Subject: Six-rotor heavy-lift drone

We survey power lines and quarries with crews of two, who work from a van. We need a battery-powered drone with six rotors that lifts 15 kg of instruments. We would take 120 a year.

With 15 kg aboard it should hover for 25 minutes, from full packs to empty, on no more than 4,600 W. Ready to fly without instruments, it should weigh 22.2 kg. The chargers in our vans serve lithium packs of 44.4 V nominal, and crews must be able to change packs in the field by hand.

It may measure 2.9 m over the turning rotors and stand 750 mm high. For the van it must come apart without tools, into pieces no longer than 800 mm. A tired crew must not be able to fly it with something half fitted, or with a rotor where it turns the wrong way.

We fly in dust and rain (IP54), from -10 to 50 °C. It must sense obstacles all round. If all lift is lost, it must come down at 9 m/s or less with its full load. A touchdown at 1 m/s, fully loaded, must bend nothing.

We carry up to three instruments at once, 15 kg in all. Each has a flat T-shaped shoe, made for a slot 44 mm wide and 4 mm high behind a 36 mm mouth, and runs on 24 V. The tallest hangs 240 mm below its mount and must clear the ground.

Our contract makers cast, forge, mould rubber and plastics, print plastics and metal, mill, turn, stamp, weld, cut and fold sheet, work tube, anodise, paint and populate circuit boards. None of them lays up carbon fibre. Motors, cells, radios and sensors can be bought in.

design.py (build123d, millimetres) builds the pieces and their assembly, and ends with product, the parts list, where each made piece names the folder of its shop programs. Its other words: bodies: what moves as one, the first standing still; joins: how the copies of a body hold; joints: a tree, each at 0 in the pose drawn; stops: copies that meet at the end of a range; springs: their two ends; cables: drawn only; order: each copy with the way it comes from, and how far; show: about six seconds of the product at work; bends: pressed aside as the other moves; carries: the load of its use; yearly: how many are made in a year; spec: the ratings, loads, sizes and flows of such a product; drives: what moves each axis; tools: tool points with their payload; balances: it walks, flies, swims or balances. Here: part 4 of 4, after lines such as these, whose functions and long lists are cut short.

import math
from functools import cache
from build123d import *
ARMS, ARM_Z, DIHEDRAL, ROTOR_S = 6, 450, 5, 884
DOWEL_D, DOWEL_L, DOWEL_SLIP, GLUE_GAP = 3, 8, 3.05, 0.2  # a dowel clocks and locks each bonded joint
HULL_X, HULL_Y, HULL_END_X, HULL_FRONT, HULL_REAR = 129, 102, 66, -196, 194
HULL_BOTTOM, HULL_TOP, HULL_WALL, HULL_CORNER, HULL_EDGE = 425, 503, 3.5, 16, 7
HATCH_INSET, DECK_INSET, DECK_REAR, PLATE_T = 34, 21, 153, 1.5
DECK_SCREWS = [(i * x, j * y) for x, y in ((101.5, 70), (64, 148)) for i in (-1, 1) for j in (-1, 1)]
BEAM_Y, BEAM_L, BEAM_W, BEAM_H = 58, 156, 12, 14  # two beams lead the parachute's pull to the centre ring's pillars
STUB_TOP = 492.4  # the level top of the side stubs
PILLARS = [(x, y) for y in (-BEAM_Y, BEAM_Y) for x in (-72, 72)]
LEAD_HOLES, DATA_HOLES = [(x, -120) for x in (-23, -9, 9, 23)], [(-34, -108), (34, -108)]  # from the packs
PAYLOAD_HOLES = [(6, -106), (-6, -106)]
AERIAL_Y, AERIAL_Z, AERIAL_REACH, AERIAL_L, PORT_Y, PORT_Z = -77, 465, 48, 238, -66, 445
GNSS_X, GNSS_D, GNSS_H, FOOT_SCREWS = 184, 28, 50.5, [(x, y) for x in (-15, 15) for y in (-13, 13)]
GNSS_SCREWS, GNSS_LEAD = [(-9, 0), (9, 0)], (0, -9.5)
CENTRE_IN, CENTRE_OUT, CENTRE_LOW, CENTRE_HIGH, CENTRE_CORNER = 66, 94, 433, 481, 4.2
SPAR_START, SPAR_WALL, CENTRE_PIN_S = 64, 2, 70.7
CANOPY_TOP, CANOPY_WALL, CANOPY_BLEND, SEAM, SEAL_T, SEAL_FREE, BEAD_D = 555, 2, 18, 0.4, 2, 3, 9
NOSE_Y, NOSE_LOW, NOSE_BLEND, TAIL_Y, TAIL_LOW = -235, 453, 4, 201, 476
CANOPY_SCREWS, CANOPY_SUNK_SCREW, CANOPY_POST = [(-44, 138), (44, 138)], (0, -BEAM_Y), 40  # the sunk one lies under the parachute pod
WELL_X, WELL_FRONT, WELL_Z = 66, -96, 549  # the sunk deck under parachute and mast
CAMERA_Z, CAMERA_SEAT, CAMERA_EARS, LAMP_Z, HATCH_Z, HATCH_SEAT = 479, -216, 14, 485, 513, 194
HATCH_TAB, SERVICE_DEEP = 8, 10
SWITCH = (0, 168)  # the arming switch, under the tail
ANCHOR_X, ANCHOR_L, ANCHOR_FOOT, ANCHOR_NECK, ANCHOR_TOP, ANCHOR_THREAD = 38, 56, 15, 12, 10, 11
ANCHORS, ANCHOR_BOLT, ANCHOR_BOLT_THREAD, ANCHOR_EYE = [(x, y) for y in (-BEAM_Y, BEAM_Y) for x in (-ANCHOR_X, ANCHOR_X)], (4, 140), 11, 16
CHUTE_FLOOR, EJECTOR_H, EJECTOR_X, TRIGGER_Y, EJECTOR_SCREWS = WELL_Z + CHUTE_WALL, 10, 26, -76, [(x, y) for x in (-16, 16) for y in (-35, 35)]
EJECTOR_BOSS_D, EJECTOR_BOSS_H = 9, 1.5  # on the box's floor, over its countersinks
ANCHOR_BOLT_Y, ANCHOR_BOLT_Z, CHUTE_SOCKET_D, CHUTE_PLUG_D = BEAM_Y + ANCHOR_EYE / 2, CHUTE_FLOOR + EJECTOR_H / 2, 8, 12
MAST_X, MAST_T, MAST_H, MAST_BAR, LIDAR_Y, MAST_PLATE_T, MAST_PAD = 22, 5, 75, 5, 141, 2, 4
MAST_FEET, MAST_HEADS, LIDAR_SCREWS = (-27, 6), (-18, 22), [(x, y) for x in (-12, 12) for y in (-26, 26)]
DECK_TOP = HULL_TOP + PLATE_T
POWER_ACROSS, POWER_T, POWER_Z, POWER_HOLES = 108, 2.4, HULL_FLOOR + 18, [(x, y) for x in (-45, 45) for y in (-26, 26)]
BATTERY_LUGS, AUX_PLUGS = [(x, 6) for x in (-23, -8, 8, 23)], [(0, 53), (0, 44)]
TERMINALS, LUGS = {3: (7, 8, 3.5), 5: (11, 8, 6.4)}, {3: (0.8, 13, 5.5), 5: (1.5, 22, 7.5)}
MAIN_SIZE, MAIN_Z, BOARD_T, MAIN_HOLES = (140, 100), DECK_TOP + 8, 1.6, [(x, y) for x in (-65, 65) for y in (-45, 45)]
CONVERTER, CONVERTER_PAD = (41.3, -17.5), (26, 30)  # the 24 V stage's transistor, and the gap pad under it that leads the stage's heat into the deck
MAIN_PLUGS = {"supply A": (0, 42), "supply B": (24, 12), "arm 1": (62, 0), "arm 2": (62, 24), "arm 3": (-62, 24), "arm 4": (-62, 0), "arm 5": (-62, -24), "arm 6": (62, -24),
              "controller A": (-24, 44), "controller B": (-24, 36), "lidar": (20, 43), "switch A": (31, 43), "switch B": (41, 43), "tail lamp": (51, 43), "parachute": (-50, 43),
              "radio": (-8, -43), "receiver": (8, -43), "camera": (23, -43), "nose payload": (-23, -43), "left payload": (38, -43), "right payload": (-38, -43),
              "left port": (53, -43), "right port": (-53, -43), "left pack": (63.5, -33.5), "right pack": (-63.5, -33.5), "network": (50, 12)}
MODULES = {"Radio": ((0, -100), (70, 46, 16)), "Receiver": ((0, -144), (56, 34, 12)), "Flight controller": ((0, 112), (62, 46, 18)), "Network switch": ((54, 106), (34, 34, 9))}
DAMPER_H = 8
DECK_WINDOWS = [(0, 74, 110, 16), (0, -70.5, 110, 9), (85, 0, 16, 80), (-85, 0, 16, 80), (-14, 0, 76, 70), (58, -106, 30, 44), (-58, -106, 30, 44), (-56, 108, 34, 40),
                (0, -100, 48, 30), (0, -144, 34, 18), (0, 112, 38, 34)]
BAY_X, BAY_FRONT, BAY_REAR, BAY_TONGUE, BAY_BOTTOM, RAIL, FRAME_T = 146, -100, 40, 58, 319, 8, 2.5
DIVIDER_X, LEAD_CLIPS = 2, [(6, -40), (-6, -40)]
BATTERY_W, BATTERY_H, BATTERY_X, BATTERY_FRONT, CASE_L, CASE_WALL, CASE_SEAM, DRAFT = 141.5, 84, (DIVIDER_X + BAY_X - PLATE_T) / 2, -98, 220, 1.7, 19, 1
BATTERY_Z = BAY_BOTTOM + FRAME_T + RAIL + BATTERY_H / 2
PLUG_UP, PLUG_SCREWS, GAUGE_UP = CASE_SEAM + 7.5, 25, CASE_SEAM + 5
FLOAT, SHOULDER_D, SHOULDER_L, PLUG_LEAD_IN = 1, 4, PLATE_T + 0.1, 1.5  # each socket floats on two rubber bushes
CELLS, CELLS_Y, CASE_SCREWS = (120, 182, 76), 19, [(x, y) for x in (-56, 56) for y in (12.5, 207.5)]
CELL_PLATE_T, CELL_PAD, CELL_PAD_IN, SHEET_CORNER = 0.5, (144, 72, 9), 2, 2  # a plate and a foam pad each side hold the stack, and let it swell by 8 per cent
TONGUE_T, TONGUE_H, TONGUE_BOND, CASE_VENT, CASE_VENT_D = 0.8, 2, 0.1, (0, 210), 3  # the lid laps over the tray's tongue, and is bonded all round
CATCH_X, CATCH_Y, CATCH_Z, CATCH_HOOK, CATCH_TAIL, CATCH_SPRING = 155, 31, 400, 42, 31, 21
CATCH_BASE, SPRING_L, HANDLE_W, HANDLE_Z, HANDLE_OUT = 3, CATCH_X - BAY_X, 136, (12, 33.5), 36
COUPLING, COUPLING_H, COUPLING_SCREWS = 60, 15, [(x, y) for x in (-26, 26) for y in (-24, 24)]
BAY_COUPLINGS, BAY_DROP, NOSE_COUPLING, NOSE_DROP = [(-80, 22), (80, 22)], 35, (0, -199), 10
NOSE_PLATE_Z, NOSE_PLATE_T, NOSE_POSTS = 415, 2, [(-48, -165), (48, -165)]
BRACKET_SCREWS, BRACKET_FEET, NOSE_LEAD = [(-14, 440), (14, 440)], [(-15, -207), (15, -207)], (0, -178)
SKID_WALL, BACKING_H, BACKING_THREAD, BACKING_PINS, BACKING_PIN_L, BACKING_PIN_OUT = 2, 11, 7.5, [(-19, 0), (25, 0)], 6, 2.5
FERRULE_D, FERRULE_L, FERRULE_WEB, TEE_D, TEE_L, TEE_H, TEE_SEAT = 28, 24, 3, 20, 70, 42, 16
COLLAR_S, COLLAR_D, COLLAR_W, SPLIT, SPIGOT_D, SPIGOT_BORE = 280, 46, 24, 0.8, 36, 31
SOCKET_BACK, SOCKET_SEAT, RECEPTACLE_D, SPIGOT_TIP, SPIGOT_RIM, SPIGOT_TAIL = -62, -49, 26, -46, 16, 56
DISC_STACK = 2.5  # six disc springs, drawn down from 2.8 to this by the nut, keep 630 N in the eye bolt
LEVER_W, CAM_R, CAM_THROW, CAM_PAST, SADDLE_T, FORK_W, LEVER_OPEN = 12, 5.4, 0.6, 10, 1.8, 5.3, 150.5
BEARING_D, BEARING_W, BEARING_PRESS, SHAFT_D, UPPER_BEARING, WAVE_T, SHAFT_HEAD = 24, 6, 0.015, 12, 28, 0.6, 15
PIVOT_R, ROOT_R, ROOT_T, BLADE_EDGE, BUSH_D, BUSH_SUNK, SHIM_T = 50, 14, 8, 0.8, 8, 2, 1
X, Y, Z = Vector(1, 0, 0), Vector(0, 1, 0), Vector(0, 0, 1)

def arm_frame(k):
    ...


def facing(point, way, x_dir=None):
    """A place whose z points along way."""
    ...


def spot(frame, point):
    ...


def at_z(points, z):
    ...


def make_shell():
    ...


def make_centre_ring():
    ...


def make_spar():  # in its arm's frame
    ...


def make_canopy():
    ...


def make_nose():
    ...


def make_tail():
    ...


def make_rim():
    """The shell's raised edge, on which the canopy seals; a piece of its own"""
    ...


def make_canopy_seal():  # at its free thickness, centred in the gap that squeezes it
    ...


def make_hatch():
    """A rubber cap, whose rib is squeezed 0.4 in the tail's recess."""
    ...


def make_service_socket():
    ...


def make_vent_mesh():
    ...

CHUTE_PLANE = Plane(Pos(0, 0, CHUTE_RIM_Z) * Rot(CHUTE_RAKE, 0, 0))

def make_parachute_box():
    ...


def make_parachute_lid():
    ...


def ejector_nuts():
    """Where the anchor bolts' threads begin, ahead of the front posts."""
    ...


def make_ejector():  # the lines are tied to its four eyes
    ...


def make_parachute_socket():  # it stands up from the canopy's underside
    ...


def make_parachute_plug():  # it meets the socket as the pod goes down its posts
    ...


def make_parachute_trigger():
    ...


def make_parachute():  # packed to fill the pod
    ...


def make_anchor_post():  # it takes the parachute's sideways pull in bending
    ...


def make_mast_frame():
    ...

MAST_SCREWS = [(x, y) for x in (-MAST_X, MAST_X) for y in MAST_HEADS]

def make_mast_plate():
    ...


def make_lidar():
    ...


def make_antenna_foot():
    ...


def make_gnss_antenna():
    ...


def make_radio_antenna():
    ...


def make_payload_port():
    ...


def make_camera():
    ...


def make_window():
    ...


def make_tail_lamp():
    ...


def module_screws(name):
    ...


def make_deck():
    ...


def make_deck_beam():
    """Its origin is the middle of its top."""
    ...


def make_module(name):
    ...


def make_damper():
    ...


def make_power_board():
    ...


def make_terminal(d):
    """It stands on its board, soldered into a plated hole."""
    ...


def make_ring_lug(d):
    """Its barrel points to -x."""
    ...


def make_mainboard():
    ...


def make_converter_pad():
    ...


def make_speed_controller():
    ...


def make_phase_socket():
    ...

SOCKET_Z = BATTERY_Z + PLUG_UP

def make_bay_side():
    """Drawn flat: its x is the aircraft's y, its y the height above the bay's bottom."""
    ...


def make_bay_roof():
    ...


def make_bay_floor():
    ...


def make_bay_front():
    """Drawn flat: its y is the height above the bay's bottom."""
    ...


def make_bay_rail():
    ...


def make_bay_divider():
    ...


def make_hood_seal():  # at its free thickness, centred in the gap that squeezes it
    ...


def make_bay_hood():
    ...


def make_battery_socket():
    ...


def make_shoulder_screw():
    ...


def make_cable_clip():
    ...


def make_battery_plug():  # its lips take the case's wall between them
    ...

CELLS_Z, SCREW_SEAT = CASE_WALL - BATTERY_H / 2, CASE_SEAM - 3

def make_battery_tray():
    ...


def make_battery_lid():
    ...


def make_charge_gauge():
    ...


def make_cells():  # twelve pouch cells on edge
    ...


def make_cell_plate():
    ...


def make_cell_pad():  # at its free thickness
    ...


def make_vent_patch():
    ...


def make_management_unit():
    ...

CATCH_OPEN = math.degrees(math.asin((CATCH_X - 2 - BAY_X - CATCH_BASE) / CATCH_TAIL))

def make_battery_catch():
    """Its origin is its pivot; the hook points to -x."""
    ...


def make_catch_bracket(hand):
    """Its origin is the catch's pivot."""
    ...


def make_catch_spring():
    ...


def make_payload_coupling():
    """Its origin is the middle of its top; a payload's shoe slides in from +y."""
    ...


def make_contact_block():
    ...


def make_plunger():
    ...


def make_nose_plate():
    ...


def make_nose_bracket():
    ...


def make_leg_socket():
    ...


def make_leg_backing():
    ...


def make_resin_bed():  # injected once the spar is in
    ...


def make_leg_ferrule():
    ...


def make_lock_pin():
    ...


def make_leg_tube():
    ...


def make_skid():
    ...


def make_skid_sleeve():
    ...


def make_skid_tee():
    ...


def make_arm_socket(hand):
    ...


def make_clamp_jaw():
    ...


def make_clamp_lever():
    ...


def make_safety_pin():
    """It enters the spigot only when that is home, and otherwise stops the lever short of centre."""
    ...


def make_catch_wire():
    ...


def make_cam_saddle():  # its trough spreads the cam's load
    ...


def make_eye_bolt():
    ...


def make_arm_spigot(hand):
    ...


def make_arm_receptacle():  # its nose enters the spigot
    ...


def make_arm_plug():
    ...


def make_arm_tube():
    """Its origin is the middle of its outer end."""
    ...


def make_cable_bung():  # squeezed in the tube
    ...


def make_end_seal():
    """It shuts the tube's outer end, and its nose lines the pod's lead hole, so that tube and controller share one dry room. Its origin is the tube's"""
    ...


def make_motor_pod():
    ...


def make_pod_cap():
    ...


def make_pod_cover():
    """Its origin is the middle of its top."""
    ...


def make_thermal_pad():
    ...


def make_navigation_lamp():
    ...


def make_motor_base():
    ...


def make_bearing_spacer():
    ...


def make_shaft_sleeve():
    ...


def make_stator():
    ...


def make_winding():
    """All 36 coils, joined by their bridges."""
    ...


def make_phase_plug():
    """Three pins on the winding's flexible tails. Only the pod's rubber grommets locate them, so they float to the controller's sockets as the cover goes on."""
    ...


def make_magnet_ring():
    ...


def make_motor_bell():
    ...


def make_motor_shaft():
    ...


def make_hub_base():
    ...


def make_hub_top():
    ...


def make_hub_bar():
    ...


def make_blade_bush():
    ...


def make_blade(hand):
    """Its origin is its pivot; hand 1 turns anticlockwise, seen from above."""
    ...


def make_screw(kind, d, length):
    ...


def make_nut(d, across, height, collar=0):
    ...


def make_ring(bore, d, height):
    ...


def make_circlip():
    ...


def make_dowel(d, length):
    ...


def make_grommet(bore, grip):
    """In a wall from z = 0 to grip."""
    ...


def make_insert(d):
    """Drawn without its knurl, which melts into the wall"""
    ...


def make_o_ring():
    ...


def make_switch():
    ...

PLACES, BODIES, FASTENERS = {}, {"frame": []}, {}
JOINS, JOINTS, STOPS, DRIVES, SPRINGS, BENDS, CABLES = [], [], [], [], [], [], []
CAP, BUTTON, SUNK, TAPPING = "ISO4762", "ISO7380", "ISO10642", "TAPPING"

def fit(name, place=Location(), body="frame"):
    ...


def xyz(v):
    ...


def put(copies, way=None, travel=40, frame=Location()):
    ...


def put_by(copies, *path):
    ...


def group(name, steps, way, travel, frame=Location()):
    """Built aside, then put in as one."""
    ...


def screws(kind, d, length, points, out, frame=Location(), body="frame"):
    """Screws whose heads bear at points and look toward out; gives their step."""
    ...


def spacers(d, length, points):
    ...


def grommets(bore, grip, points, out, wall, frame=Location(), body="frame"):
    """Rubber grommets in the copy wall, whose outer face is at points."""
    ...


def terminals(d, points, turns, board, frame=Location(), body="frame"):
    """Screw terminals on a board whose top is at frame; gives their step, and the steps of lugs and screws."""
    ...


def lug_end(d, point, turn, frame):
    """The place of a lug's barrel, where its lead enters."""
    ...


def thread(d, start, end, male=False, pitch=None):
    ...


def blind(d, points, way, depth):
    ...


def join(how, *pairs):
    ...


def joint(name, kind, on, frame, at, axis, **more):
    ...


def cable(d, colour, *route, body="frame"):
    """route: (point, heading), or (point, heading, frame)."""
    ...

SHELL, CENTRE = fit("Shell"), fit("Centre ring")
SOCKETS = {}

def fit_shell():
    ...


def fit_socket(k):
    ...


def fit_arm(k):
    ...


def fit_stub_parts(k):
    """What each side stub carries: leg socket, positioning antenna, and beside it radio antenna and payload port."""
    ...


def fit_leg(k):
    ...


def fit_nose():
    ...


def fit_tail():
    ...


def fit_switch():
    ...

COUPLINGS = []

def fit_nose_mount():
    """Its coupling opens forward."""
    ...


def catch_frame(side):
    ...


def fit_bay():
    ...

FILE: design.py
def fit_battery(side):
    n, front = 1 if side > 0 else 2, Pos(side * BATTERY_X, BATTERY_FRONT, BATTERY_Z)
    name, pivot, bracket = f"battery {n}", catch_frame(side), SOCKETS["catch", side]
    tray, lid, plug = fit("Battery tray", front, name), fit("Battery lid", front, name), fit("Battery plug", front * Pos(0, 0, PLUG_UP), name)
    cells, unit = fit("Cell stack", front * Pos(0, CELLS_Y, CELLS_Z), name), fit("Management unit", front * Pos(0, 5, CELLS_Z), name)
    gauge = fit("Charge gauge", front * Pos(0, CASE_L + HANDLE_OUT, GAUGE_UP), name)
    catch, nut, spring = fit("Battery catch", pivot, f"catch {n}"), fit("Lock nut M3", Pos(pivot.position + Z * 12) * Rot(0, 0, 30)), fit("Catch spring", pivot * facing((-SPRING_L, -CATCH_SPRING, 0), X))
    vent, flank = fit("Vent patch", front * Pos(*CASE_VENT, CELLS_Z), name), CELLS[0] / 2
    upright = front * Pos(0, CELLS_Y, CELLS_Z) * Plane.YZ.location
    plates = [fit("Cell plate", upright * Pos(0, 0, x), name) for x in (flank, -flank - CELL_PLATE_T)]
    pads = [fit("Cell pad", upright * Pos(0, 0, x), name) for x in (flank + CELL_PLATE_T, -flank - CELL_PLATE_T - CELL_PAD[2])]
    # Cells, plates, pads and management unit are taped in; lid, plug and gauge are set in sealant.
    join("glue", (cells, tray), (unit, tray), (gauge, tray), (plug, tray), (lid, tray), (vent, tray), *[(sheet, cells) for sheet in plates], *zip(pads, plates))
    joint(f"catch {n}", "hinge", "frame", pivot, (0, 0, 0), -Z, range=[0, round(CATCH_OPEN, 1)])
    joint(name, "slide", "frame", front, (0, 0, 0), Y, range=[0, 150], comes_out=True, after={f"catch {n}": round(CATCH_OPEN, 1)}, holds_by=[catch, lid])
    STOPS.extend([{"joint": name, "at": 0, "between": [plug, SOCKETS["battery"][n - 1]]}, *[{"joint": f"catch {n}", "at": at, "between": [catch, bracket]} for at in (0, round(CATCH_OPEN, 1))]])
    SPRINGS.append({"copy": spring, "from": ["frame", xyz(spot(pivot, (-SPRING_L, -CATCH_SPRING, 0)))], "to": [f"catch {n}", xyz(spot(pivot, (0, -CATCH_SPRING, 0)))]})
    for x, colour in ((-10, "red"), (10, "black")):
        cable(6.5, colour, ((2.6 * x, CELLS_Y, CELLS_Z + 62), -Y, front), ((2.6 * x, 9, CELLS_Z + 52), -Z, front), body=name)
        cable(6.5, colour, ((x, 9, CELLS_Z + 52), Z, front), ((x, 9, CASE_SEAM), Z, front), body=name)
    cable(3, "grey", ((0, 9, CELLS_Z + 52), Z, front), ((0, 9, CASE_SEAM), Z, front), body=name)
    beside, above = CELLS[0] / 2 + 2.7, CELLS_Z + CELLS[2] + 2.2  # the gauge's lead runs over the cells, and through the handle
    cable(3, "grey", *[(p, way, front) for p, way in (((34, 8, CELLS_Z + 52), Z), ((34, 8, above - 12), Z), ((36, 20, above), (0.2, 1, 0)), ((beside, 190, above), Y), ((beside, CASE_L + 6, GAUGE_UP), Y),
                                                      ((53, CASE_L + 23, GAUGE_UP), (-1, 0.85, 0)), ((38, CASE_L + 31, GAUGE_UP), (-1, 0.15, 0)), ((24, CASE_L + 32.6, GAUGE_UP), -X))], body=name)
    stack = [put(cells), put(plates[0], X, 5), put(plates[1], -X, 5), put(pads[0], X, 5), put(pads[1], -X, 5)]
    steps = [put(tray), put(vent, Z, 64), *group(f"cells {n}", stack, Z, 66), put(unit, Z, 64), put([plug, gauge], Z, 20), put(lid, Z, 22), screws(TAPPING, 2.9, 13, at_z(CASE_SCREWS, SCREW_SEAT), -Z, front, name) | {"travel": 75}]
    return [*group(name, steps, Y, 150), put(spring, X, 12, pivot), put_by(catch, X * side * 8, Y * 80), screws(CAP, 3, 30, [pivot.position - Z * 12], -Z), put(nut, Z, 7)]


def fit_electronics():
    deck, pad = fit("Deck", Pos(0, 0, HULL_TOP)), fit("Converter pad", Pos(*CONVERTER, DECK_TOP))
    join("glue", (pad, deck))
    steps = [put(deck), put(pad, Z, 10)]
    for name, (centre, size) in MODULES.items():
        if name == "Flight controller":
            steps += [*group("controller", [put(fit(name, Pos(*centre, DECK_TOP + DAMPER_H))), put([fit("Damper", Pos(p)) for p in at_z(module_screws(name), DECK_TOP)], -Z, 8)], Z, 10),
                      screws(BUTTON, 3, 5, at_z(module_screws(name), HULL_TOP), -Z)]
        else:
            steps += [put(fit(name, Pos(*centre, DECK_TOP)), Z, 10), screws(BUTTON, 3, 6, at_z(module_screws(name), HULL_TOP), -Z)]
    steps += [put(spacers(3, 8, at_z(MAIN_HOLES, DECK_TOP)), Z, 10), screws(BUTTON, 3, 5, at_z(MAIN_HOLES, HULL_TOP), -Z),
              put(fit("Mainboard", Pos(0, 0, MAIN_Z)), Z, 10), screws(BUTTON, 3, 5, at_z(MAIN_HOLES, MAIN_Z + BOARD_T), Z),
              put(spacers(3, CANOPY_POST, at_z([*CANOPY_SCREWS, CANOPY_SUNK_SCREW], DECK_TOP)), Z, 20), screws(BUTTON, 3, 8, at_z(CANOPY_SCREWS, HULL_TOP), -Z),
              put([fit("Anchor post", Pos(p)) for p in at_z(ANCHORS, DECK_TOP)], Z, 20), put([fit("Deck beam", Pos(0, y, HULL_TOP)) for y in (-BEAM_Y, BEAM_Y)], -Z, 10),
              screws(BUTTON, 5, 25, at_z(ANCHORS, HULL_TOP - BEAM_H), -Z),  # tightened with a rod through each pair of posts, which clocks them
              screws(BUTTON, 3, 20, [(*CANOPY_SUNK_SCREW, HULL_TOP - BEAM_H)], -Z)]
    board = fit("Power board", Pos(0, 0, POWER_Z))
    posts, leads = terminals(5, BATTERY_LUGS, [90] * len(BATTERY_LUGS), board, Pos(0, 0, POWER_Z + POWER_T))
    return [*group("power board", [put(board), posts], Z, 110), screws(BUTTON, 3, 8, at_z(POWER_HOLES, POWER_Z + POWER_T), Z), *leads, *group("deck", steps, Z, 70),
            screws(BUTTON, 5, 25, at_z(PILLARS, DECK_TOP), Z), screws(BUTTON, 4, 6, at_z(DECK_SCREWS, DECK_TOP), Z)]


def fit_canopy():
    foot, head = Pos(0, LIDAR_Y, WELL_Z), Pos(0, LIDAR_Y, WELL_Z + MAST_H)
    mast = [put(fit("Mast plate", head)), put([fit("Mast frame", foot * Pos(x, 0, 0)) for x in (-MAST_X, MAST_X)], -Z, 10), screws(BUTTON, 2.5, 6, at_z(MAST_SCREWS, MAST_PLATE_T), Z, head),
            put(fit("Lidar", head * Pos(0, 0, MAST_PLATE_T)), Z, 10), screws(BUTTON, 2.5, 6, at_z(LIDAR_SCREWS, 0), -Z, head)]
    canopy, (fore, aft) = fit("Canopy"), ([(x, y) for x in (-MAST_X, MAST_X)] for y in MAST_FEET)
    socket = fit("Parachute socket", Pos(0, BEAM_Y, WELL_Z - CANOPY_WALL))
    join("glue", (socket, canopy))
    lid = [put(canopy), grommets(3, MAST_PAD, [(0, LIDAR_Y, WELL_Z)], Z, canopy), grommets(ANCHOR_NECK, CANOPY_WALL, at_z(ANCHORS, WELL_Z), Z, canopy), put(socket, -Z, 12),
           *group("mast", mast, Z, 10), screws(BUTTON, 2.5, 8, at_z(fore, -MAST_PAD), -Z, foot),
           screws(BUTTON, 2.5, 12, at_z(aft, MAST_BAR), Z, foot), put([fit("Nut M2.5", foot * facing(p, -Z)) for p in at_z(aft, -MAST_PAD)], -Z, 6)]
    return [*group("canopy", lid, Z, 60), screws(BUTTON, 3, 10, at_z(CANOPY_SCREWS, WELL_Z), Z), screws(SUNK, 3, 10, [(*CANOPY_SUNK_SCREW, WELL_Z)], Z)]


def fit_parachute():
    """With the two anchor bolts out, the pod lifts off, still packed, and unplugs itself."""
    box, ejector, pack, top = fit("Parachute box"), fit("Ejector", Pos(0, 0, CHUTE_FLOOR)), fit("Parachute"), fit("Parachute lid")
    trigger, plug = fit("Parachute trigger", Pos(0, TRIGGER_Y, CHUTE_FLOOR)), fit("Parachute plug", Pos(0, BEAM_Y, WELL_Z))
    bolts = [fit("Anchor bolt", facing((x, ANCHOR_BOLT_Y, ANCHOR_BOLT_Z), Y)) for x in (-ANCHOR_X, ANCHOR_X)]
    join("glue", (trigger, box), (plug, box))  # the trigger on foam tape
    join("snap", (top, box))
    join("rests", (pack, ejector))  # its lines, which are tied to the ejector, are left out
    floor, beside = Pos(0, 0, CHUTE_FLOOR), EJECTOR_X + 1.8
    cable(2, "red", ((0, TRIGGER_Y + 8, 5), Y, floor), ((0, -50, 5), Y, floor))
    cable(3, "grey", ((CHUTE_PLUG_D / 2, BEAM_Y, 7), X, floor), ((beside, 42, 7), -Y, floor), ((beside, -48, 7), -Y, floor), ((18, TRIGGER_Y + 8, 6), (-1, -1, 0), floor))
    steps = [put(box), put(plug, Z, 70), put(trigger, Z, 70), put(ejector, Z, 70), screws(SUNK, 3, 8, at_z(EJECTOR_SCREWS, WELL_Z), -Z), put(pack, Z, 60), put(top, CHUTE_PLANE.z_dir, 20)]
    return [*group("parachute", steps, Z, 20), put(bolts, Y, ANCHOR_BOLT[1] + 25)]

def lay_body_cables():
    """A sheathed cable of several cores is drawn as one"""
    power, main, low, high = POWER_Z + POWER_T, MAIN_Z + BOARD_T, HULL_TOP - 10, CENTRE_HIGH + 3.7
    aft, fore = DECK_WINDOWS[0][1], DECK_WINDOWS[1][1]

    def from_plug(name):
        return (*MAIN_PLUGS[name], main), Z

    def over(name, x, y):
        """Up from a plug of the mainboard, and down through the deck's window at x, y."""
        u, v = MAIN_PLUGS[name]
        return from_plug(name), (((u + x) / 2, (v + y) / 2, main + 16), (x - u, y - v, 0)), ((x, y, HULL_TOP + 2), -Z)

    for (x, y), lug, colour in zip(LEAD_HOLES, BATTERY_LUGS, ("red", "black", "black", "red")):
        side, u = math.copysign(1, x), lug[0]
        cable(6.5, colour, ((side * (BATTERY_X - PLUG_SCREWS - 5), -116 if colour == "red" else -107, SOCKET_Z), -X * side), ((x, y, HULL_BOTTOM - 2), Z), ((x, y, high - 22), Z),
              ((u, y + 22, high), Y), ((u, -BEAM_Y - 2, high), Y), ((0, 0, 0), X, lug_end(5, lug, 90, Pos(0, 0, power))))
    for k in range(ARMS):
        a, flat, back = arm_frame(k), Rot(0, 0, 360 / ARMS * k), COLLAR_S + SOCKET_BACK - 6
        for y, colour in ((-3.6, "red"), (3.6, "black")):
            cable(4.5, colour, ((POWER_ACROSS / 2, y, power + 4), X, flat), ((CENTRE_OUT, y, -2), X, a), ((back, y, -2), X, a))
        u, v = MAIN_PLUGS[f"arm {k + 1}"]
        side, aside = math.copysign(1, u), -9 * math.copysign(1, u * v) * bool(v)
        rise = spot(flat, (SPAR_START - 14, aside, CENTRE_HIGH - 6))
        cable(3, "grey", *over(f"arm {k + 1}", side * 88, v), ((side * 72, v * 1.2, CENTRE_HIGH + 7), -X * side), (rise, -Z), ((SPAR_START + 2, aside, 7), X, a), ((back - 40, 0, 6), X, a), ((back, 0, 6), X, a))
    for name, x, end in zip(("supply A", "supply B"), (0, 14), AUX_PLUGS):
        cable(5, "red", *over(name, x, aft), ((x * 0.6, end[1] + 12, CENTRE_HIGH - 3), (0, -1, -1)), ((*end, power), -Z))
    for name, x in (("controller A", -8), ("controller B", -18)):
        u, v = MAIN_PLUGS[name]
        cable(4, "grey", from_plug(name), (((u + x) / 2, v + 14, main + 58 - v), Y), ((x, 89, DECK_TOP + DAMPER_H + 6), (0, 1, -0.2)))
    cable(3, "grey", from_plug("radio"), ((-8, -53, main + 10), -Y), ((-8, -77, DECK_TOP + 8), (0, -1, -0.4)))
    cable(3, "grey", from_plug("receiver"), ((8, -56, main + 13), -Y), ((8, -120, main + 13), -Y), ((8, -140, DECK_TOP + 12), (0, -1, -1.5)))
    loop = WELL_Z - CANOPY_WALL - 6  # the canopy's two leads lie in loops, which let it be lifted 170 and unplugged
    cable(3, "black", from_plug("lidar"), ((20, 26, loop), -Y), ((20, -5, loop), -Y), ((36, -21, loop), X), ((52, -5, loop), Y), ((24, 52, loop), (-0.4, 1, 0)), ((0, LIDAR_Y - 10, main + 19), Y),
          ((0, LIDAR_Y, WELL_Z - MAST_PAD - 2), Z), ((0, LIDAR_Y, WELL_Z + MAST_H + MAST_PLATE_T), Z))
    cable(3, "grey", from_plug("parachute"), ((-50, 26, loop), -Y), ((-50, -15, loop), -Y), ((-32, -33, loop), X), ((-14, -15, loop), Y), ((0, BEAM_Y - 12, loop - 8), Y), ((0, BEAM_Y, WELL_Z - CANOPY_WALL - 1.5), Z))
    (x, y), (w, d, h) = MODULES["Flight controller"]
    cable(3, "black", ((0, HATCH_SEAT - SERVICE_DEEP, HATCH_Z + 1.5), -Y), ((8, y + d, HATCH_Z + 3), -Y), ((x, y + d / 2, DECK_TOP + DAMPER_H + 6), -Y))
    (x, y), (w, d, h) = MODULES["Network switch"]
    cable(4, "grey", from_plug("network"), ((x + 2, 34, main + 19), Y), ((x + 4, y - d / 2, DECK_TOP + 5), (0, 1, -0.2)))
    cable(3, "grey", ((x + 11, y - d / 2, DECK_TOP + 5), (0, -1, 0.3)), ((x + 7, 44, main + 23), -Y), ((x + 4, -40, main + 23), -Y), ((x - 2, -92, DECK_TOP + 15), (-0.3, -1, -0.4)), ((35, -108, DECK_TOP + 8), -X))
    for name, x, pole in (("switch A", 18.5, -1.2), ("switch B", 21, 1.2)):
        cable(2, "grey", *over(name, x, aft), ((x - 4, 94, low - 4), (-0.3, 1, -0.3)), ((3 + pole, 150, low - 28), (-0.2, 1, -0.4)), ((SWITCH[0] + pole, SWITCH[1], HULL_BOTTOM + 14), -Z))
    for x, colour in ((-0.9, "red"), (0.9, "black")):
        route = [*over("tail lamp", 51, aft), ((42, 96, low - 3), (-0.4, 1, 0)), ((0, HULL_REAR - 15, LAMP_Z), Y), ((0, TAIL_Y - 2.5, LAMP_Z), Y)]
        cable(1.5, colour, *[(point, way, Pos(x, 0, 0)) for point, way in route])
    cable(3, "grey", *over("camera", 3, fore), ((3, -84, low), -Y), ((3, -125, low - 2), -Y), ((0, HULL_FRONT + 15, CAMERA_Z), -Y), ((0, CAMERA_SEAT + 12, CAMERA_Z), -Y))
    cable(4, "black", *over("nose payload", -3, fore), ((-3, -84, low), -Y), ((-3, -125, low - 5), (0, -1, -0.3)), ((*NOSE_LEAD, HULL_BOTTOM + 12), -Z), ((*NOSE_LEAD, HULL_BOTTOM - 5), -Z),
          ((0, NOSE_COUPLING[1] + 7, NOSE_PLATE_Z - NOSE_DROP + 2.5), -Y))
    for side, hand, (u, y), (_, clip), data in zip((1, -1), ("left", "right"), PAYLOAD_HOLES, LEAD_CLIPS, DATA_HOLES[::-1]):
        x, v = side * BAY_COUPLINGS[1][0], BAY_COUPLINGS[1][1]
        cable(4, "black", *over(f"{hand} payload", side * 16, fore), ((side * 16, -84, low), -Y), ((side * 16, -101, low - 17), -Z), ((u, y, HULL_BOTTOM + 14), -Z), ((u, y, BAY_BOTTOM - 1), -Z),
              ((u, y + 14, BAY_BOTTOM - 15), Y), ((u, clip - 8, BAY_BOTTOM - 3.5), Y), ((u, clip + 5, BAY_BOTTOM - 3.5), Y), ((x / 2, -22, BAY_BOTTOM - 18), (side, 0, -0.4)), ((x, v - 7, BAY_BOTTOM - BAY_DROP + 2.5), Y))
        cable(3, "grey", *over(f"{hand} pack", side * 86, -35), ((side * 90, -58, low + 1), -Y), ((side * 62, -84, low + 2), (-side, -0.5, 0)), ((*data, CENTRE_HIGH - 6), -Z), ((*data, HULL_BOTTOM - 3), -Z),
              ((side * 46, data[1], SOCKET_Z + 7), (side, 0, -1)))
        cable(4, "black", *over(f"{hand} port", side * 50, fore), ((side * 66, fore, low - 4), X * side), ((side * 94, PORT_Y, PORT_Z + 20), -Z), ((side * (HULL_X - 10), PORT_Y, PORT_Z), X * side))
        cable(2.5, "black", ((side * (HULL_X - 10), AERIAL_Y, AERIAL_Z), -X * side), ((side * 78, -90, low - 8), (-side, -0.2, 0.4)), ((side * 56, -94, DECK_TOP), (-side * 0.6, 0, 1)), ((side * 35, -96, DECK_TOP + 9), -X * side))
        cable(3, "black", ((side * GNSS_X, GNSS_LEAD[1], STUB_TOP + 3), -Z), ((side * GNSS_X, GNSS_LEAD[1], STUB_TOP - 4), -Z), ((side * (GNSS_X - 10), -17, STUB_TOP - 11.5), -X * side), ((side * 125, -22, STUB_TOP - 14), (-side, -0.3, 0)),
              ((side * 100, -70, STUB_TOP - 4), (-side * 0.4, -1, 0)), ((side * 72, -108, low), (-side, -1, 0.3)), ((side * 56, -118, DECK_TOP + 1), (-side, -0.6, 1)), ((side * 28, -144, DECK_TOP + 7), (-side, -0.3, 0)))


ORDER = [*fit_shell(), *fit_stub_parts(0), *fit_stub_parts(3), *fit_switch(), *fit_nose_mount(), *fit_nose(), *fit_bay(), *[step for k in range(ARMS) for step in fit_socket(k)], *fit_tail(), *fit_electronics(), *fit_canopy(),
         *fit_parachute(), *fit_leg(0), *fit_leg(3), *[step for k in range(ARMS) for step in fit_arm(k)], *fit_battery(1), *fit_battery(-1)]
lay_body_cables()


def copies(name, piece):
    return [place * piece for place in PLACES[name]]


if __name__ == "__main__":
    assembly = Compound(children=[
        *copies("Shell", make_shell()),  # Shell
        *copies("Centre ring", make_centre_ring()),  # Centre ring
        *copies("Spar", make_spar()),  # Spar
        *copies("Arm socket", make_arm_socket(-1)),  # Arm socket
        *copies("Arm socket CCW", make_arm_socket(1)),  # Arm socket CCW
        *copies("Lock dowel", make_dowel(DOWEL_D, DOWEL_L)),  # Lock dowel
        *copies("Catch wire", make_catch_wire()),  # Catch wire
        *copies("Arm receptacle", make_arm_receptacle()),  # Arm receptacle
        *copies("Clamp jaw", make_clamp_jaw()),  # Clamp jaw
        *copies("Hinge pin", make_dowel(3, COLLAR_W)),  # Hinge pin
        *copies("Leg backing", make_leg_backing()),  # Leg backing
        *copies("Backing pin", make_dowel(DOWEL_D, BACKING_PIN_L)),  # Backing pin
        *copies("Resin bed", make_resin_bed()),  # Resin bed
        *copies("Leg socket", make_leg_socket()),  # Leg socket
        *copies("Antenna foot", make_antenna_foot()),  # Antenna foot
        *copies("Positioning antenna", make_gnss_antenna()),  # Positioning antenna
        *copies("Radio antenna", make_radio_antenna()),  # Radio antenna
        *copies("Nut M8x1", make_nut(8, 13, 4)),  # Nut M8x1
        *copies("Payload port", make_payload_port()),  # Payload port
        *copies("Nut M10x1", make_nut(10, 16, 5)),  # Nut M10x1
        *copies("Arming switch", make_switch()),  # Arming switch
        *copies("Rim", make_rim()),  # Rim
        *copies("Canopy seal", make_canopy_seal()),  # Canopy seal
        *copies("Nose", make_nose()),  # Nose
        *copies("Camera", make_camera()),  # Camera
        *copies("Camera window", make_window()),  # Camera window
        *copies("Nose plate", make_nose_plate()),  # Nose plate
        *copies("Nose bracket", make_nose_bracket()),  # Nose bracket
        *copies("Sleeve", make_ring(3.2, 6, HULL_BOTTOM - NOSE_PLATE_Z - NOSE_PLATE_T)),  # Sleeve
        *copies("Payload coupling", make_payload_coupling()),  # Payload coupling
        *copies("Contact block", make_contact_block()),  # Contact block
        *copies("Index plunger", make_plunger()),  # Index plunger
        *copies("Bay rail", make_bay_rail()),  # Bay rail
        *copies("Bay roof", make_bay_roof()),  # Bay roof
        *copies("Bay side", make_bay_side()),  # Bay side
        *copies("Catch bracket left", make_catch_bracket(1)),  # Catch bracket left
        *copies("Catch bracket right", make_catch_bracket(-1)),  # Catch bracket right
        *copies("Bay hood", make_bay_hood()),  # Bay hood
        *copies("Hood seal", make_hood_seal()),  # Hood seal
        *copies("Battery socket", make_battery_socket()),  # Battery socket
        *copies("Float bush", make_ring(SHOULDER_D, SHOULDER_D + 2 * FLOAT, PLATE_T)),  # Float bush
        *copies("Shoulder screw", make_shoulder_screw()),  # Shoulder screw
        *copies("Cable clip", make_cable_clip()),  # Cable clip
        *copies("Bay front", make_bay_front()),  # Bay front
        *copies("Bay divider", make_bay_divider()),  # Bay divider
        *copies("Bay floor", make_bay_floor()),  # Bay floor
        *copies("Tail", make_tail()),  # Tail
        *copies("Hatch", make_hatch()),  # Hatch
        *copies("Service socket", make_service_socket()),  # Service socket
        *copies("Tail lamp", make_tail_lamp()),  # Tail lamp
        *copies("Vent mesh", make_vent_mesh()),  # Vent mesh
        *copies("Lock nut M3", make_nut(3, 5.5, 2.4, 1.6)),  # Lock nut M3
        *copies("Deck", make_deck()),  # Deck
        *copies("Radio", make_module("Radio")),  # Radio
        *copies("Receiver", make_module("Receiver")),  # Receiver
        *copies("Flight controller", make_module("Flight controller")),  # Flight controller
        *copies("Network switch", make_module("Network switch")),  # Network switch
        *copies("Damper", make_damper()),  # Damper
        *copies("Converter pad", make_converter_pad()),  # Converter pad
        *copies("Mainboard", make_mainboard()),  # Mainboard
        *copies("Deck beam", make_deck_beam()),  # Deck beam
        *copies("Anchor post", make_anchor_post()),  # Anchor post
        *copies("Power board", make_power_board()),  # Power board
        *copies("Terminal M5", make_terminal(5)),  # Terminal M5
        *copies("Ring lug M5", make_ring_lug(5)),  # Ring lug M5
        *copies("Mast plate", make_mast_plate()),  # Mast plate
        *copies("Mast frame", make_mast_frame()),  # Mast frame
        *copies("Lidar", make_lidar()),  # Lidar
        *copies("Canopy", make_canopy()),  # Canopy
        *copies("Parachute box", make_parachute_box()),  # Parachute box
        *copies("Ejector", make_ejector()),  # Ejector
        *copies("Anchor bolt", make_screw(CAP, *ANCHOR_BOLT)),  # Anchor bolt
        *copies("Parachute socket", make_parachute_socket()),  # Parachute socket
        *copies("Parachute plug", make_parachute_plug()),  # Parachute plug
        *copies("Parachute trigger", make_parachute_trigger()),  # Parachute trigger
        *copies("Nut M2.5", make_nut(2.5, 5, 2)),  # Nut M2.5
        *copies("Parachute", make_parachute()),  # Parachute
        *copies("Parachute lid", make_parachute_lid()),  # Parachute lid
        *copies("Leg ferrule", make_leg_ferrule()),  # Leg ferrule
        *copies("Leg tube", make_leg_tube()),  # Leg tube
        *copies("Leg dowel", make_dowel(DOWEL_D, FERRULE_D)),  # Leg dowel
        *copies("Skid tee", make_skid_tee()),  # Skid tee
        *copies("Skid", make_skid()),  # Skid
        *copies("Skid sleeve", make_skid_sleeve()),  # Skid sleeve
        *copies("Lock pin", make_lock_pin()),  # Lock pin
        *copies("Arm spigot", make_arm_spigot(-1)),  # Arm spigot
        *copies("Arm spigot CCW", make_arm_spigot(1)),  # Arm spigot CCW
        *copies("Arm plug", make_arm_plug()),  # Arm plug
        *copies("Key pin", make_dowel(4, 8)),  # Key pin
        *copies("O-ring", make_o_ring()),  # O-ring
        *copies("Arm tube", make_arm_tube()),  # Arm tube
        *copies("Cable bung", make_cable_bung()),  # Cable bung
        *copies("End seal", make_end_seal()),  # End seal
        *copies("Motor pod", make_motor_pod()),  # Motor pod
        *copies("Pod cap", make_pod_cap()),  # Pod cap
        *copies("Pod cover", make_pod_cover()),  # Pod cover
        *copies("Thermal pad", make_thermal_pad()),  # Thermal pad
        *copies("Speed controller", make_speed_controller()),  # Speed controller
        *copies("Terminal M3", make_terminal(3)),  # Terminal M3
        *copies("Ring lug M3", make_ring_lug(3)),  # Ring lug M3
        *copies("Phase socket", make_phase_socket()),  # Phase socket
        *copies("Phase plug", make_phase_plug()),  # Phase plug
        *copies("Circlip", make_circlip()),  # Circlip
        *copies("Navigation lamp", make_navigation_lamp()),  # Navigation lamp
        *copies("Motor base", make_motor_base()),  # Motor base
        *copies("Stator core", make_stator()),  # Stator core
        *copies("Stator winding", make_winding()),  # Stator winding
        *copies("Bearing outer ring", make_ring(16.2, BEARING_D, BEARING_W)),  # Bearing outer ring
        *copies("Bearing inner ring", make_ring(SHAFT_D, 15.8, BEARING_W)),  # Bearing inner ring
        *copies("Bearing spacer", make_bearing_spacer()),  # Bearing spacer
        *copies("Shaft sleeve", make_shaft_sleeve()),  # Shaft sleeve
        *copies("Motor bell", make_motor_bell()),  # Motor bell
        *copies("Motor shaft", make_motor_shaft()),  # Motor shaft
        *copies("Magnet ring", make_magnet_ring()),  # Magnet ring
        *copies("Wave washer", make_ring(12.2, 15.8, WAVE_T)),  # Wave washer
        *copies("Thrust washer", make_ring(5.3, 15, 1.2)),  # Thrust washer
        *copies("Hub base", make_hub_base()),  # Hub base
        *copies("Blade bush", make_blade_bush()),  # Blade bush
        *copies("Friction washer", make_ring(8.2, 24, SHIM_T)),  # Friction washer
        *copies("Blade CW", make_blade(-1)),  # Blade CW
        *copies("Hub top", make_hub_top()),  # Hub top
        *copies("Hub bar", make_hub_bar()),  # Hub bar
        *copies("Lock nut M5", make_nut(5, 8, 4.7, 1.5)),  # Lock nut M5
        *copies("Clamp lever", make_clamp_lever()),  # Clamp lever
        *copies("Eye bolt", make_eye_bolt()),  # Eye bolt
        *copies("Lever pin", make_dowel(4, LEVER_W)),  # Lever pin
        *copies("Safety pin", make_safety_pin()),  # Safety pin
        *copies("Disc springs", make_ring(4.2, 8, DISC_STACK)),  # Disc springs
        *copies("Cam saddle", make_cam_saddle()),  # Cam saddle
        *copies("Lock nut M4", make_nut(4, 7, 3.2, 1.8)),  # Lock nut M4
        *copies("Blade CCW", make_blade(1)),  # Blade CCW
        *copies("Battery tray", make_battery_tray()),  # Battery tray
        *copies("Battery lid", make_battery_lid()),  # Battery lid
        *copies("Battery plug", make_battery_plug()),  # Battery plug
        *copies("Cell stack", make_cells()),  # Cell stack
        *copies("Cell plate", make_cell_plate()),  # Cell plate
        *copies("Cell pad", make_cell_pad()),  # Cell pad
        *copies("Vent patch", make_vent_patch()),  # Vent patch
        *copies("Management unit", make_management_unit()),  # Management unit
        *copies("Charge gauge", make_charge_gauge()),  # Charge gauge
        *copies("Battery catch", make_battery_catch()),  # Battery catch
        *copies("Catch spring", make_catch_spring()),  # Catch spring
        *copies("Button screw M2.5x12", make_screw(BUTTON, 2.5, 12)),  # Button screw M2.5x12
        *copies("Button screw M2.5x6", make_screw(BUTTON, 2.5, 6)),  # Button screw M2.5x6
        *copies("Button screw M2.5x8", make_screw(BUTTON, 2.5, 8)),  # Button screw M2.5x8
        *copies("Button screw M3x10", make_screw(BUTTON, 3, 10)),  # Button screw M3x10
        *copies("Button screw M3x12", make_screw(BUTTON, 3, 12)),  # Button screw M3x12
        *copies("Button screw M3x20", make_screw(BUTTON, 3, 20)),  # Button screw M3x20
        *copies("Button screw M3x5", make_screw(BUTTON, 3, 5)),  # Button screw M3x5
        *copies("Button screw M3x6", make_screw(BUTTON, 3, 6)),  # Button screw M3x6
        *copies("Button screw M3x8", make_screw(BUTTON, 3, 8)),  # Button screw M3x8
        *copies("Button screw M4x12", make_screw(BUTTON, 4, 12)),  # Button screw M4x12
        *copies("Button screw M4x6", make_screw(BUTTON, 4, 6)),  # Button screw M4x6
        *copies("Button screw M4x8", make_screw(BUTTON, 4, 8)),  # Button screw M4x8
        *copies("Button screw M5x10", make_screw(BUTTON, 5, 10)),  # Button screw M5x10
        *copies("Button screw M5x25", make_screw(BUTTON, 5, 25)),  # Button screw M5x25
        *copies("Button screw M5x8", make_screw(BUTTON, 5, 8)),  # Button screw M5x8
        *copies("Button screw M5x35", make_screw(BUTTON, 5, 35)),  # Button screw M5x35
        *copies("Cap screw M2.5x8", make_screw(CAP, 2.5, 8)),  # Cap screw M2.5x8
        *copies("Cap screw M3x10", make_screw(CAP, 3, 10)),  # Cap screw M3x10
        *copies("Cap screw M3x14", make_screw(CAP, 3, 14)),  # Cap screw M3x14
        *copies("Cap screw M3x20", make_screw(CAP, 3, 20)),  # Cap screw M3x20
        *copies("Cap screw M3x30", make_screw(CAP, 3, 30)),  # Cap screw M3x30
        *copies("Cap screw M4x14", make_screw(CAP, 4, 14)),  # Cap screw M4x14
        *copies("Countersunk screw M3x8", make_screw(SUNK, 3, 8)),  # Countersunk screw M3x8
        *copies("Countersunk screw M3x10", make_screw(SUNK, 3, 10)),  # Countersunk screw M3x10
        *copies("Grommet 12x2", make_grommet(ANCHOR_NECK, CANOPY_WALL)),  # Grommet 12x2
        *copies("Grommet 4x3.5", make_grommet(4, HULL_WALL)),  # Grommet 4x3.5
        *copies("Grommet 3x3.5", make_grommet(3, HULL_WALL)),  # Grommet 3x3.5
        *copies("Grommet 4x2.5", make_grommet(4, 2.5)),  # Grommet 4x2.5
        *copies("Grommet 3x4", make_grommet(3, 4)),  # Grommet 3x4
        *copies("Grommet 6.5x3.5", make_grommet(6.5, HULL_WALL)),  # Grommet 6.5x3.5
        *copies("Insert M3", make_insert(3)),  # Insert M3
        *copies("Insert M4", make_insert(4)),  # Insert M4
        *copies("Spacer M3x10", make_nut(3, 5.5, 10)),  # Spacer M3x10
        *copies("Spacer M3x35", make_nut(3, 5.5, 35)),  # Spacer M3x35
        *copies("Spacer M3x8", make_nut(3, 5.5, 8)),  # Spacer M3x8
        *copies("Spacer M3x18", make_nut(3, 5.5, 18)),  # Spacer M3x18
        *copies("Spacer M3x40", make_nut(3, 5.5, 40)),  # Spacer M3x40
        *copies("Tapping screw 2.9x13", make_screw(TAPPING, 2.9, 13)),  # Tapping screw 2.9x13
        *copies("Tapping screw 2.9x9.5", make_screw(TAPPING, 2.9, 9.5)),  # Tapping screw 2.9x9.5
    ])

RED, ANODISED = "#e8141c paint", "black anodised"
ALLOY, HARD_ALLOY, NYLON = "aluminium 6061-T6", "aluminium 7075-T6", "PA12"
MADE = {
    ("PA6", "#1c1c1e plastic"): ["Shell"],
    (NYLON, RED): ["Canopy", "Nose", "Tail"],
    (NYLON, "#1c1c1e plastic"): ["Rim", "Parachute box", "Parachute lid", "Antenna foot", "Bay divider", "Bay hood", "Battery catch", "Catch bracket left", "Catch bracket right", "Nose bracket"],
    ("PC-ABS V0", "#1c1c1e plastic"): ["Battery tray", "Battery lid"],
    ("PA6-GF30", "#47474a plastic"): ["Blade CW", "Blade CCW"],
    (ALLOY, ANODISED): ["Mast frame", "Mast plate", "Deck", "Bay side", "Bay roof", "Bay floor", "Bay front", "Bay rail", "Payload coupling", "Nose plate", "Leg socket", "Leg backing",
                        "Skid tee", "Motor pod", "Pod cap", "Pod cover", "Motor base", "Motor bell", "Hub bar"],
    (HARD_ALLOY, ANODISED): ["Centre ring", "Spar", "Arm socket", "Arm socket CCW", "Clamp jaw", "Clamp lever", "Arm spigot", "Arm spigot CCW", "Arm tube", "Hub base", "Hub top",
                             "Leg ferrule", "Leg tube", "Skid", "Deck beam", "Anchor post"],
    (ALLOY, "aluminium"): ["Bearing spacer", "Shaft sleeve"],
    ("stainless steel 303", "stainless steel"): ["Motor shaft", "Blade bush", "Safety pin"],
    ("stainless spring steel 301", "stainless steel"): ["Catch wire"],
    ("stainless steel 304", "stainless steel"): ["Catch spring"],
    ("brass C360", "blackened steel"): ["Cam saddle"],
    ("rubber EPDM", "black rubber"): ["Hatch", "End seal"],
    ("foam", "black foam"): ["Skid sleeve", "Cell pad"],
    ("PC", "black plastic"): ["Cell plate"],
    ("FR4", "black plastic"): ["Power board", "Mainboard", "Speed controller"],
}
PIECES = {name: {"folder": name.lower().replace(" ", "_"), "material": material, "finish": finish} for (material, finish), names in MADE.items() for name in names}
PIECES["Catch wire"]["flexible"] = True


def bought(name, finish, grams, material=None, **more):
    return {"bought": name, "finish": finish, "grams": grams, **({"material": material} if material else {}), **more}


def module_threads(name):
    (x, y), size = MODULES[name]
    return blind(3, [(u - x, v - y, 0) for u, v in module_screws(name)], Z, 7)


STATOR = "wound frameless motor stator 81 x 20, 36 slots, 48 V 3100 W peak, 100 rpm/V, class H"
BOUGHT = {
    "Stator core": bought(STATOR, "steel", 215, "electrical steel M270-35A"),
    "Stator winding": bought(STATOR, "copper", 105, "copper"),
    "Magnet ring": bought("frameless motor rotor 88 x 25, steel ring with 42 magnets", "blackened steel", 125, "mild steel S235"),
    "Bearing outer ring": {"bought": "BEARING 6901"}, "Bearing inner ring": {"bought": "BEARING 6901"},
    "Wave washer": bought("wave washer 12.2 x 15.8, free height 1.4", "steel", 0.2, "spring steel", flexible=True),
    "Thrust washer": bought("large washer ISO 7093 M5, 5.3 x 15 x 1.2", "stainless steel", 1.4, "stainless steel 304"),
    "Friction washer": bought("PTFE thrust washer 8.2 x 24 x 1", "black plastic", 0.9, "PTFE"),
    "Lock nut M5": {"bought": "ISO7040 M5"}, "Lock nut M3": {"bought": "ISO10511 M3", "finish": "blackened steel"}, "Lock nut M4": {"bought": "ISO10511 M4", "finish": "blackened steel"},
    "Nut M8x1": {"bought": "ISO4035 M8x1"}, "Nut M10x1": {"bought": "ISO4035 M10x1"},
    "Hinge pin": {"bought": "ISO2338 3x24"}, "Lever pin": {"bought": "ISO2338 4x12"}, "Key pin": {"bought": "ISO2338 4x8"},
    "Lock dowel": {"bought": "ISO2338 3x8"}, "Backing pin": {"bought": "ISO2338 3x6"}, "Leg dowel": {"bought": "ISO2338 3x28", "finish": "blackened steel"}, "Nut M2.5": {"bought": "ISO4032 M2.5"},
    "Circlip": bought("internal circlip DIN 472, 24 x 1.2", "blackened steel", 1.4, "spring steel", flexible=True),
    "Disc springs": bought("disc springs DIN 2093 A8, 8 x 4.2 x 0.4, two opposed packs of three, free height 2.8", "blackened steel", 0.7, "spring steel"),  # drawn as one ring
    "Sleeve": bought("plain spacer sleeve 3.2 x 6 x 8", "black anodised", 0.4, "aluminium 6061-T6"),
    "Float bush": bought("rubber bush 4 x 6 x 1.5", "black rubber", 0.03, "rubber EPDM"),
    "Shoulder screw": bought("low-head shoulder screw M3 x 6, shoulder 4 x 1.6", "stainless steel", 1, "stainless steel 304", threads=[thread(3, (0, 0, -SHOULDER_L), (0, 0, -SHOULDER_L - 6), True)]),
    "Cable clip": bought("self-adhesive cable clip for a 4 cable", "black plastic", 0.3, "PA6"),
    "Terminal M3": bought("solder-in screw terminal M3, 8 high, 80 A", "brass", 2.2, "brass C360", threads=[thread(3, (0, 0, TERMINALS[3][1]), (0, 0, 0.2))]),
    "Terminal M5": bought("solder-in screw terminal M5, 200 A", "brass", 5.5, "brass C360", threads=[thread(5, (0, 0, TERMINALS[5][1]), (0, 0, 0.2))]),
    "Ring lug M3": bought("insulated crimp ring lug M3 for 12 AWG", "copper", 1, "copper"),
    "Ring lug M5": bought("insulated crimp ring lug M5 for 8 AWG", "copper", 4, "copper"),
    "Phase socket": bought("solder-in bullet socket 4 mm, 80 A", "brass", 1.1, "brass C360"),
    "Phase plug": bought("three-pin bullet plug 4 mm, 80 A, on silicone tails", "black plastic", 5),
    "Eye bolt": bought("eye bolt M4 x 30, eye 8 x 5, stainless", "blackened steel", 4, "stainless steel 304", threads=[thread(4, (0, 0, -16), (0, 0, -30), True)]),
    "O-ring": {"bought": "ORING 33.5x1.5"},
    "Cable bung": bought("three-hole cable bung for a 36 bore, 8 thick", "black rubber", 5, "rubber EPDM"),
    "Arm plug": bought("sealed hybrid plug insert, 2 x 80 A and 4 signal pins", "black plastic", 20),
    "Arm receptacle": bought("sealed hybrid socket insert, 2 x 80 A and 4 signal contacts, floating", "black plastic", 22),
    "Thermal pad": bought("thermal gap pad 26 x 40 x 2.5, 6 W/mK", "grey rubber", 4, "silicone"),  # drawn as squeezed by a fifth
    "Converter pad": bought("soft thermal gap pad 26 x 30 x 9, 6 W/mK", "grey rubber", 22, "silicone"),  # drawn as squeezed to 8
    "Navigation lamp": bought("sealed navigation LED lamp 12 V 1 W", "dark grey plastic", 7),
    "Canopy seal": bought("self-adhesive EPDM foam tape 3 thick, 3 and 8 wide", "black rubber", 3, "foam"),  # squeezed by a third
    "Hood seal": bought("self-adhesive EPDM foam tape 3 x 2", "black rubber", 0.2, "foam"),  # squeezed by a third
    "Vent mesh": bought("self-adhesive water-repellent polyester vent mesh 20 x 22", "dark grey plastic", 0.1, "PET"),

    "Vent patch": bought("self-adhesive waterproof vent membrane on a nylon backing, 10 across", "white plastic", 0.02, "PA6"),
    "Resin bed": bought("filled structural epoxy resin, 1.5 ml", "dark grey plastic", 2, "resin"),
    "Camera": bought("sealed pilot camera module 12 V 1.5 W", "black plastic", 12),
    "Camera window": bought("glass window 17 x 1", "clear", 0.6, "glass"),
    "Tail lamp": bought("sealed LED light bar 12 V 2 W", "white plastic", 3),
    "Arming switch": bought("sealed two-pole latching push switch M8, 24 V 2 A", "blackened steel", 4, threads=[thread(8, (0, 0, 0), (0, 0, -14), True, 1)]),
    "Positioning antenna": bought("helical GNSS antenna 28 x 50", "black plastic", 20, threads=blind(3, at_z(GNSS_SCREWS, 0), Z, 7)),
    "Radio antenna": bought("2.4 GHz rod antenna with elbow and bulkhead", "black plastic", 24, threads=[thread(8, (0, 0, 0), (-10, 0, 0), True, 1)]),
    "Payload port": bought("sealed circular panel socket, 6 poles 8 A", "blackened steel", 7, threads=[thread(10, (0, 0, 0), (-10, 0, 0), True, 1)]),
    "Lidar": bought("scanning lidar 5 V 2.5 W, IP65", "black plastic", 185, threads=blind(2.5, at_z(LIDAR_SCREWS, 0), Z, 6)),
    "Radio": bought("2.4 GHz video and data radio 20 Mbit/s with Ethernet, 12 V 8 W, finned case", "aluminium", 75, threads=module_threads("Radio")),
    "Receiver": bought("dual-antenna RTK receiver 5 V 2.4 W", "aluminium", 35, threads=module_threads("Receiver")),
    "Flight controller": bought("flight controller 5 V 3 W, three inertial units, two compasses", "dark grey paint", 70, threads=module_threads("Flight controller")),
    "Network switch": bought("Ethernet switch module, five 100BASE-T1 ports and a 100BASE-TX uplink, 12 V 1.5 W", "aluminium", 14, threads=module_threads("Network switch")),
    "Service socket": bought("sealed USB-C panel socket with lead", "black plastic", 4),
    "Damper": bought("rubber bobbin mount 9 x 8, M3", "black rubber", 1.5, threads=[thread(3, (0, 0, 0), (0, 0, 4.5)), thread(3, (0, 0, DAMPER_H), (0, 0, DAMPER_H + 5), True)]),
    "Ejector": bought("spring parachute ejector with electric release and four anchor eyes", "aluminium", 125, ALLOY,
                      threads=blind(3, at_z(EJECTOR_SCREWS, EJECTOR_BOSS_H), Z, 8 - EJECTOR_BOSS_H) + blind(ANCHOR_BOLT[0], ejector_nuts(), -Y, ANCHOR_BOLT_THREAD - 1)),
    "Anchor bolt": bought("long socket cap screw M4 x 140, plain shank, A2-70", "blackened steel", 15, "stainless steel 304",
                          threads=[thread(ANCHOR_BOLT[0], (0, 0, ANCHOR_BOLT_THREAD - ANCHOR_BOLT[1]), (0, 0, -ANCHOR_BOLT[1]), True)]),
    "Parachute socket": bought("sealed blind-mate connector, 4 poles 2 A, panel side", "black plastic", 2),
    "Parachute plug": bought("sealed blind-mate connector, 4 poles 2 A, floating side", "black plastic", 2),
    "Parachute trigger": bought("self-contained parachute trigger with fall sensor and its own protected lithium cell 3.7 V 150 mAh, charged from 12 V", "black plastic", 12),
    "Parachute": bought("pressure-packed annular nylon parachute, 2.4 m across, proven drag area 10 m2, with twelve lines", "orange fabric", 380, "fabric"),
    "Battery socket": bought("blade battery connector 200 A with data pins, aircraft side", "black plastic", 32, threads=blind(3, [(x, 0, 0) for x in (-PLUG_SCREWS, PLUG_SCREWS)], -Y, 8)),
    "Battery plug": bought("blade battery connector 200 A with data pins, pack side", "black plastic", 22),
    "Cell stack": bought("lithium polymer cell stack 12S 22 Ah 44.4 V, 10 C, with thermistor", "aluminium", 4150),
    "Management unit": bought("12S battery protection unit 200 A with isolating switch, precharge, fuse, current gauge and CAN", "green plastic", 130),
    "Charge gauge": bought("four-LED charge gauge with button", "#b5d916 plastic", 3),
    "Contact block": bought("spring contact block, 8 pins 5 A", "black plastic", 3),
    "Index plunger": bought("index plunger M4 with knob", "blackened steel", 4, threads=[thread(4, (0, 0, 0), (0, 0, -8), True)]),  # drawn as one piece with its bolt out
    "Lock pin": bought("ball lock pin 5 x 32", "blackened steel", 9, "stainless steel 304"),  # its balls, which keep it in, are left out
}

# Lift, as built and with 15 kg of payload (40.6 kg): hover at 2500 rpm, 2.52 N m and 26.5 A a rotor, 4530 W in all; twice that thrust at 3540 rpm and 41 V; top speed 3900 rpm.
# A drive gives 2.9 N m for good (30.5 A, 12 A/mm2): 40 W in the copper and 40 in the iron warm the winding by 75 K, to 135 C on a day of 60 C, of the 180 that it bears.
# A blade pulls 1.1 kN in hover and 2.6 kN at top speed: its neck then bears 17 and 37 MPa, and the edge of its bore 31 and 76, of the 110 at which it breaks when moist.
# The parachute's drag area is 10 m2: 6.4 m/s without payload, 8 m/s with 15 kg. At 3.7 kN, sideways or upward, its posts bear 160 MPa, and each anchor bolt 37 MPa in shear.
# The packs' plugs are keyed and stand above the middle, so a pack can only be connected the right way round.
# Supply rails
#   44.4 V (50.4 full), 100 A in loaded hover, 300 A at twice that thrust, 390 A peak: two packs, each through its own protection unit and 8 AWG leads, to the power board
#   44.4 V, 65 A peak to each speed controller: XT60 on the power board, 12 AWG pair, arm receptacle and plug, ring lugs; three bullet contacts to the stator
#   12 V 0.3 A and 3.3 V on each speed controller: gate drivers, navigation lamp, processor
#   44.4 V by two leads with a fuse each, from the power board to the mainboard, which makes
#     from lead A (10 A), 5 V 3 A: flight controller, lidar; 12 V 3 A: radio, network switch, and through a fuse each camera, tail lamp and the parachute trigger's charger
#     from lead A, 24 V 7.2 A through a 10 A fuse: three payload couplings, each with two pins for 24 V and two for its return, and two payload ports
#     from lead B (3 A), 5 V 3 A: flight controller, receiver
#   3.7 V from the parachute trigger's own cell: it fires the ejector on the controller's command, or by its fall sensor if all else is dead.
#   It raises FIRED 0.3 s before, which sets a latch on the mainboard; that grounds all six enable lines, whatever the flight controller does.
#   Each payload's cable carries 24 V, CAN and an Ethernet pair, through the mainboard to the network switch; the switch's uplink takes their pictures to the radio.
#   The USB socket behind the tail's hatch leads to the flight controller.
#   Each pack reports voltage, current, charge and heat by its grey CAN lead; the mainboard also measures the bus, for the low-battery return and landing.
#   Each arm's grey cable carries its throttle and its own enable line. Either pole of the arming switch, each on its own 5 V rail and lead, holds all six up through 1k each.
#   With the switch off, a transistor on each speed controller cuts the gate drivers' supply, whatever its processor does.
#   The drives read the rotor from phase voltages and currents, and brake electrically: there are no encoders or brakes. They read the winding's heat from its resistance. Their boards are varnished.
ROTORS, BLADES = [f"rotor {k + 1}" for k in range(ARMS)], [(k, f"blade {k + 1}{letter}", way) for k in range(ARMS) for letter, way in (("a", 1), ("b", -1))]
product = {
    "name": "Heavy-lift hexacopter",
    "yearly": 120,
    "pieces": {**PIECES, **BOUGHT, **FASTENERS},
    "bodies": BODIES, "joins": JOINS, "joints": JOINTS, "stops": STOPS, "drives": DRIVES, "springs": SPRINGS, "bends": BENDS, "cables": CABLES, "order": ORDER,
    "balances": True,
    "tools": [{"on": "Bay floor-1", "at": [0, BAY_COUPLINGS[0][1], BAY_BOTTOM - BAY_DROP - COUPLING_H], "payload_kg": 15}],
    "carries": [{"on": COUPLINGS[1:], "newtons": 150}],
    "spec": {"grams": 22200, "volts": 44.4, "watts": 4600, "ip": 54, "run_hours": 0.42},
    "show": [{"move": {name: 88 * way for k, name, way in BLADES}, "seconds": 1},
             {"move": {name: 0 for k, name, way in BLADES}, "seconds": 1},
             {"light": True, "seconds": 0.3},
             {"move": {name: 360 for name in ROTORS}, "seconds": 1.2},
             {"move": {name: 2880 for name in ROTORS}, "seconds": 3, "steady": True}],
}
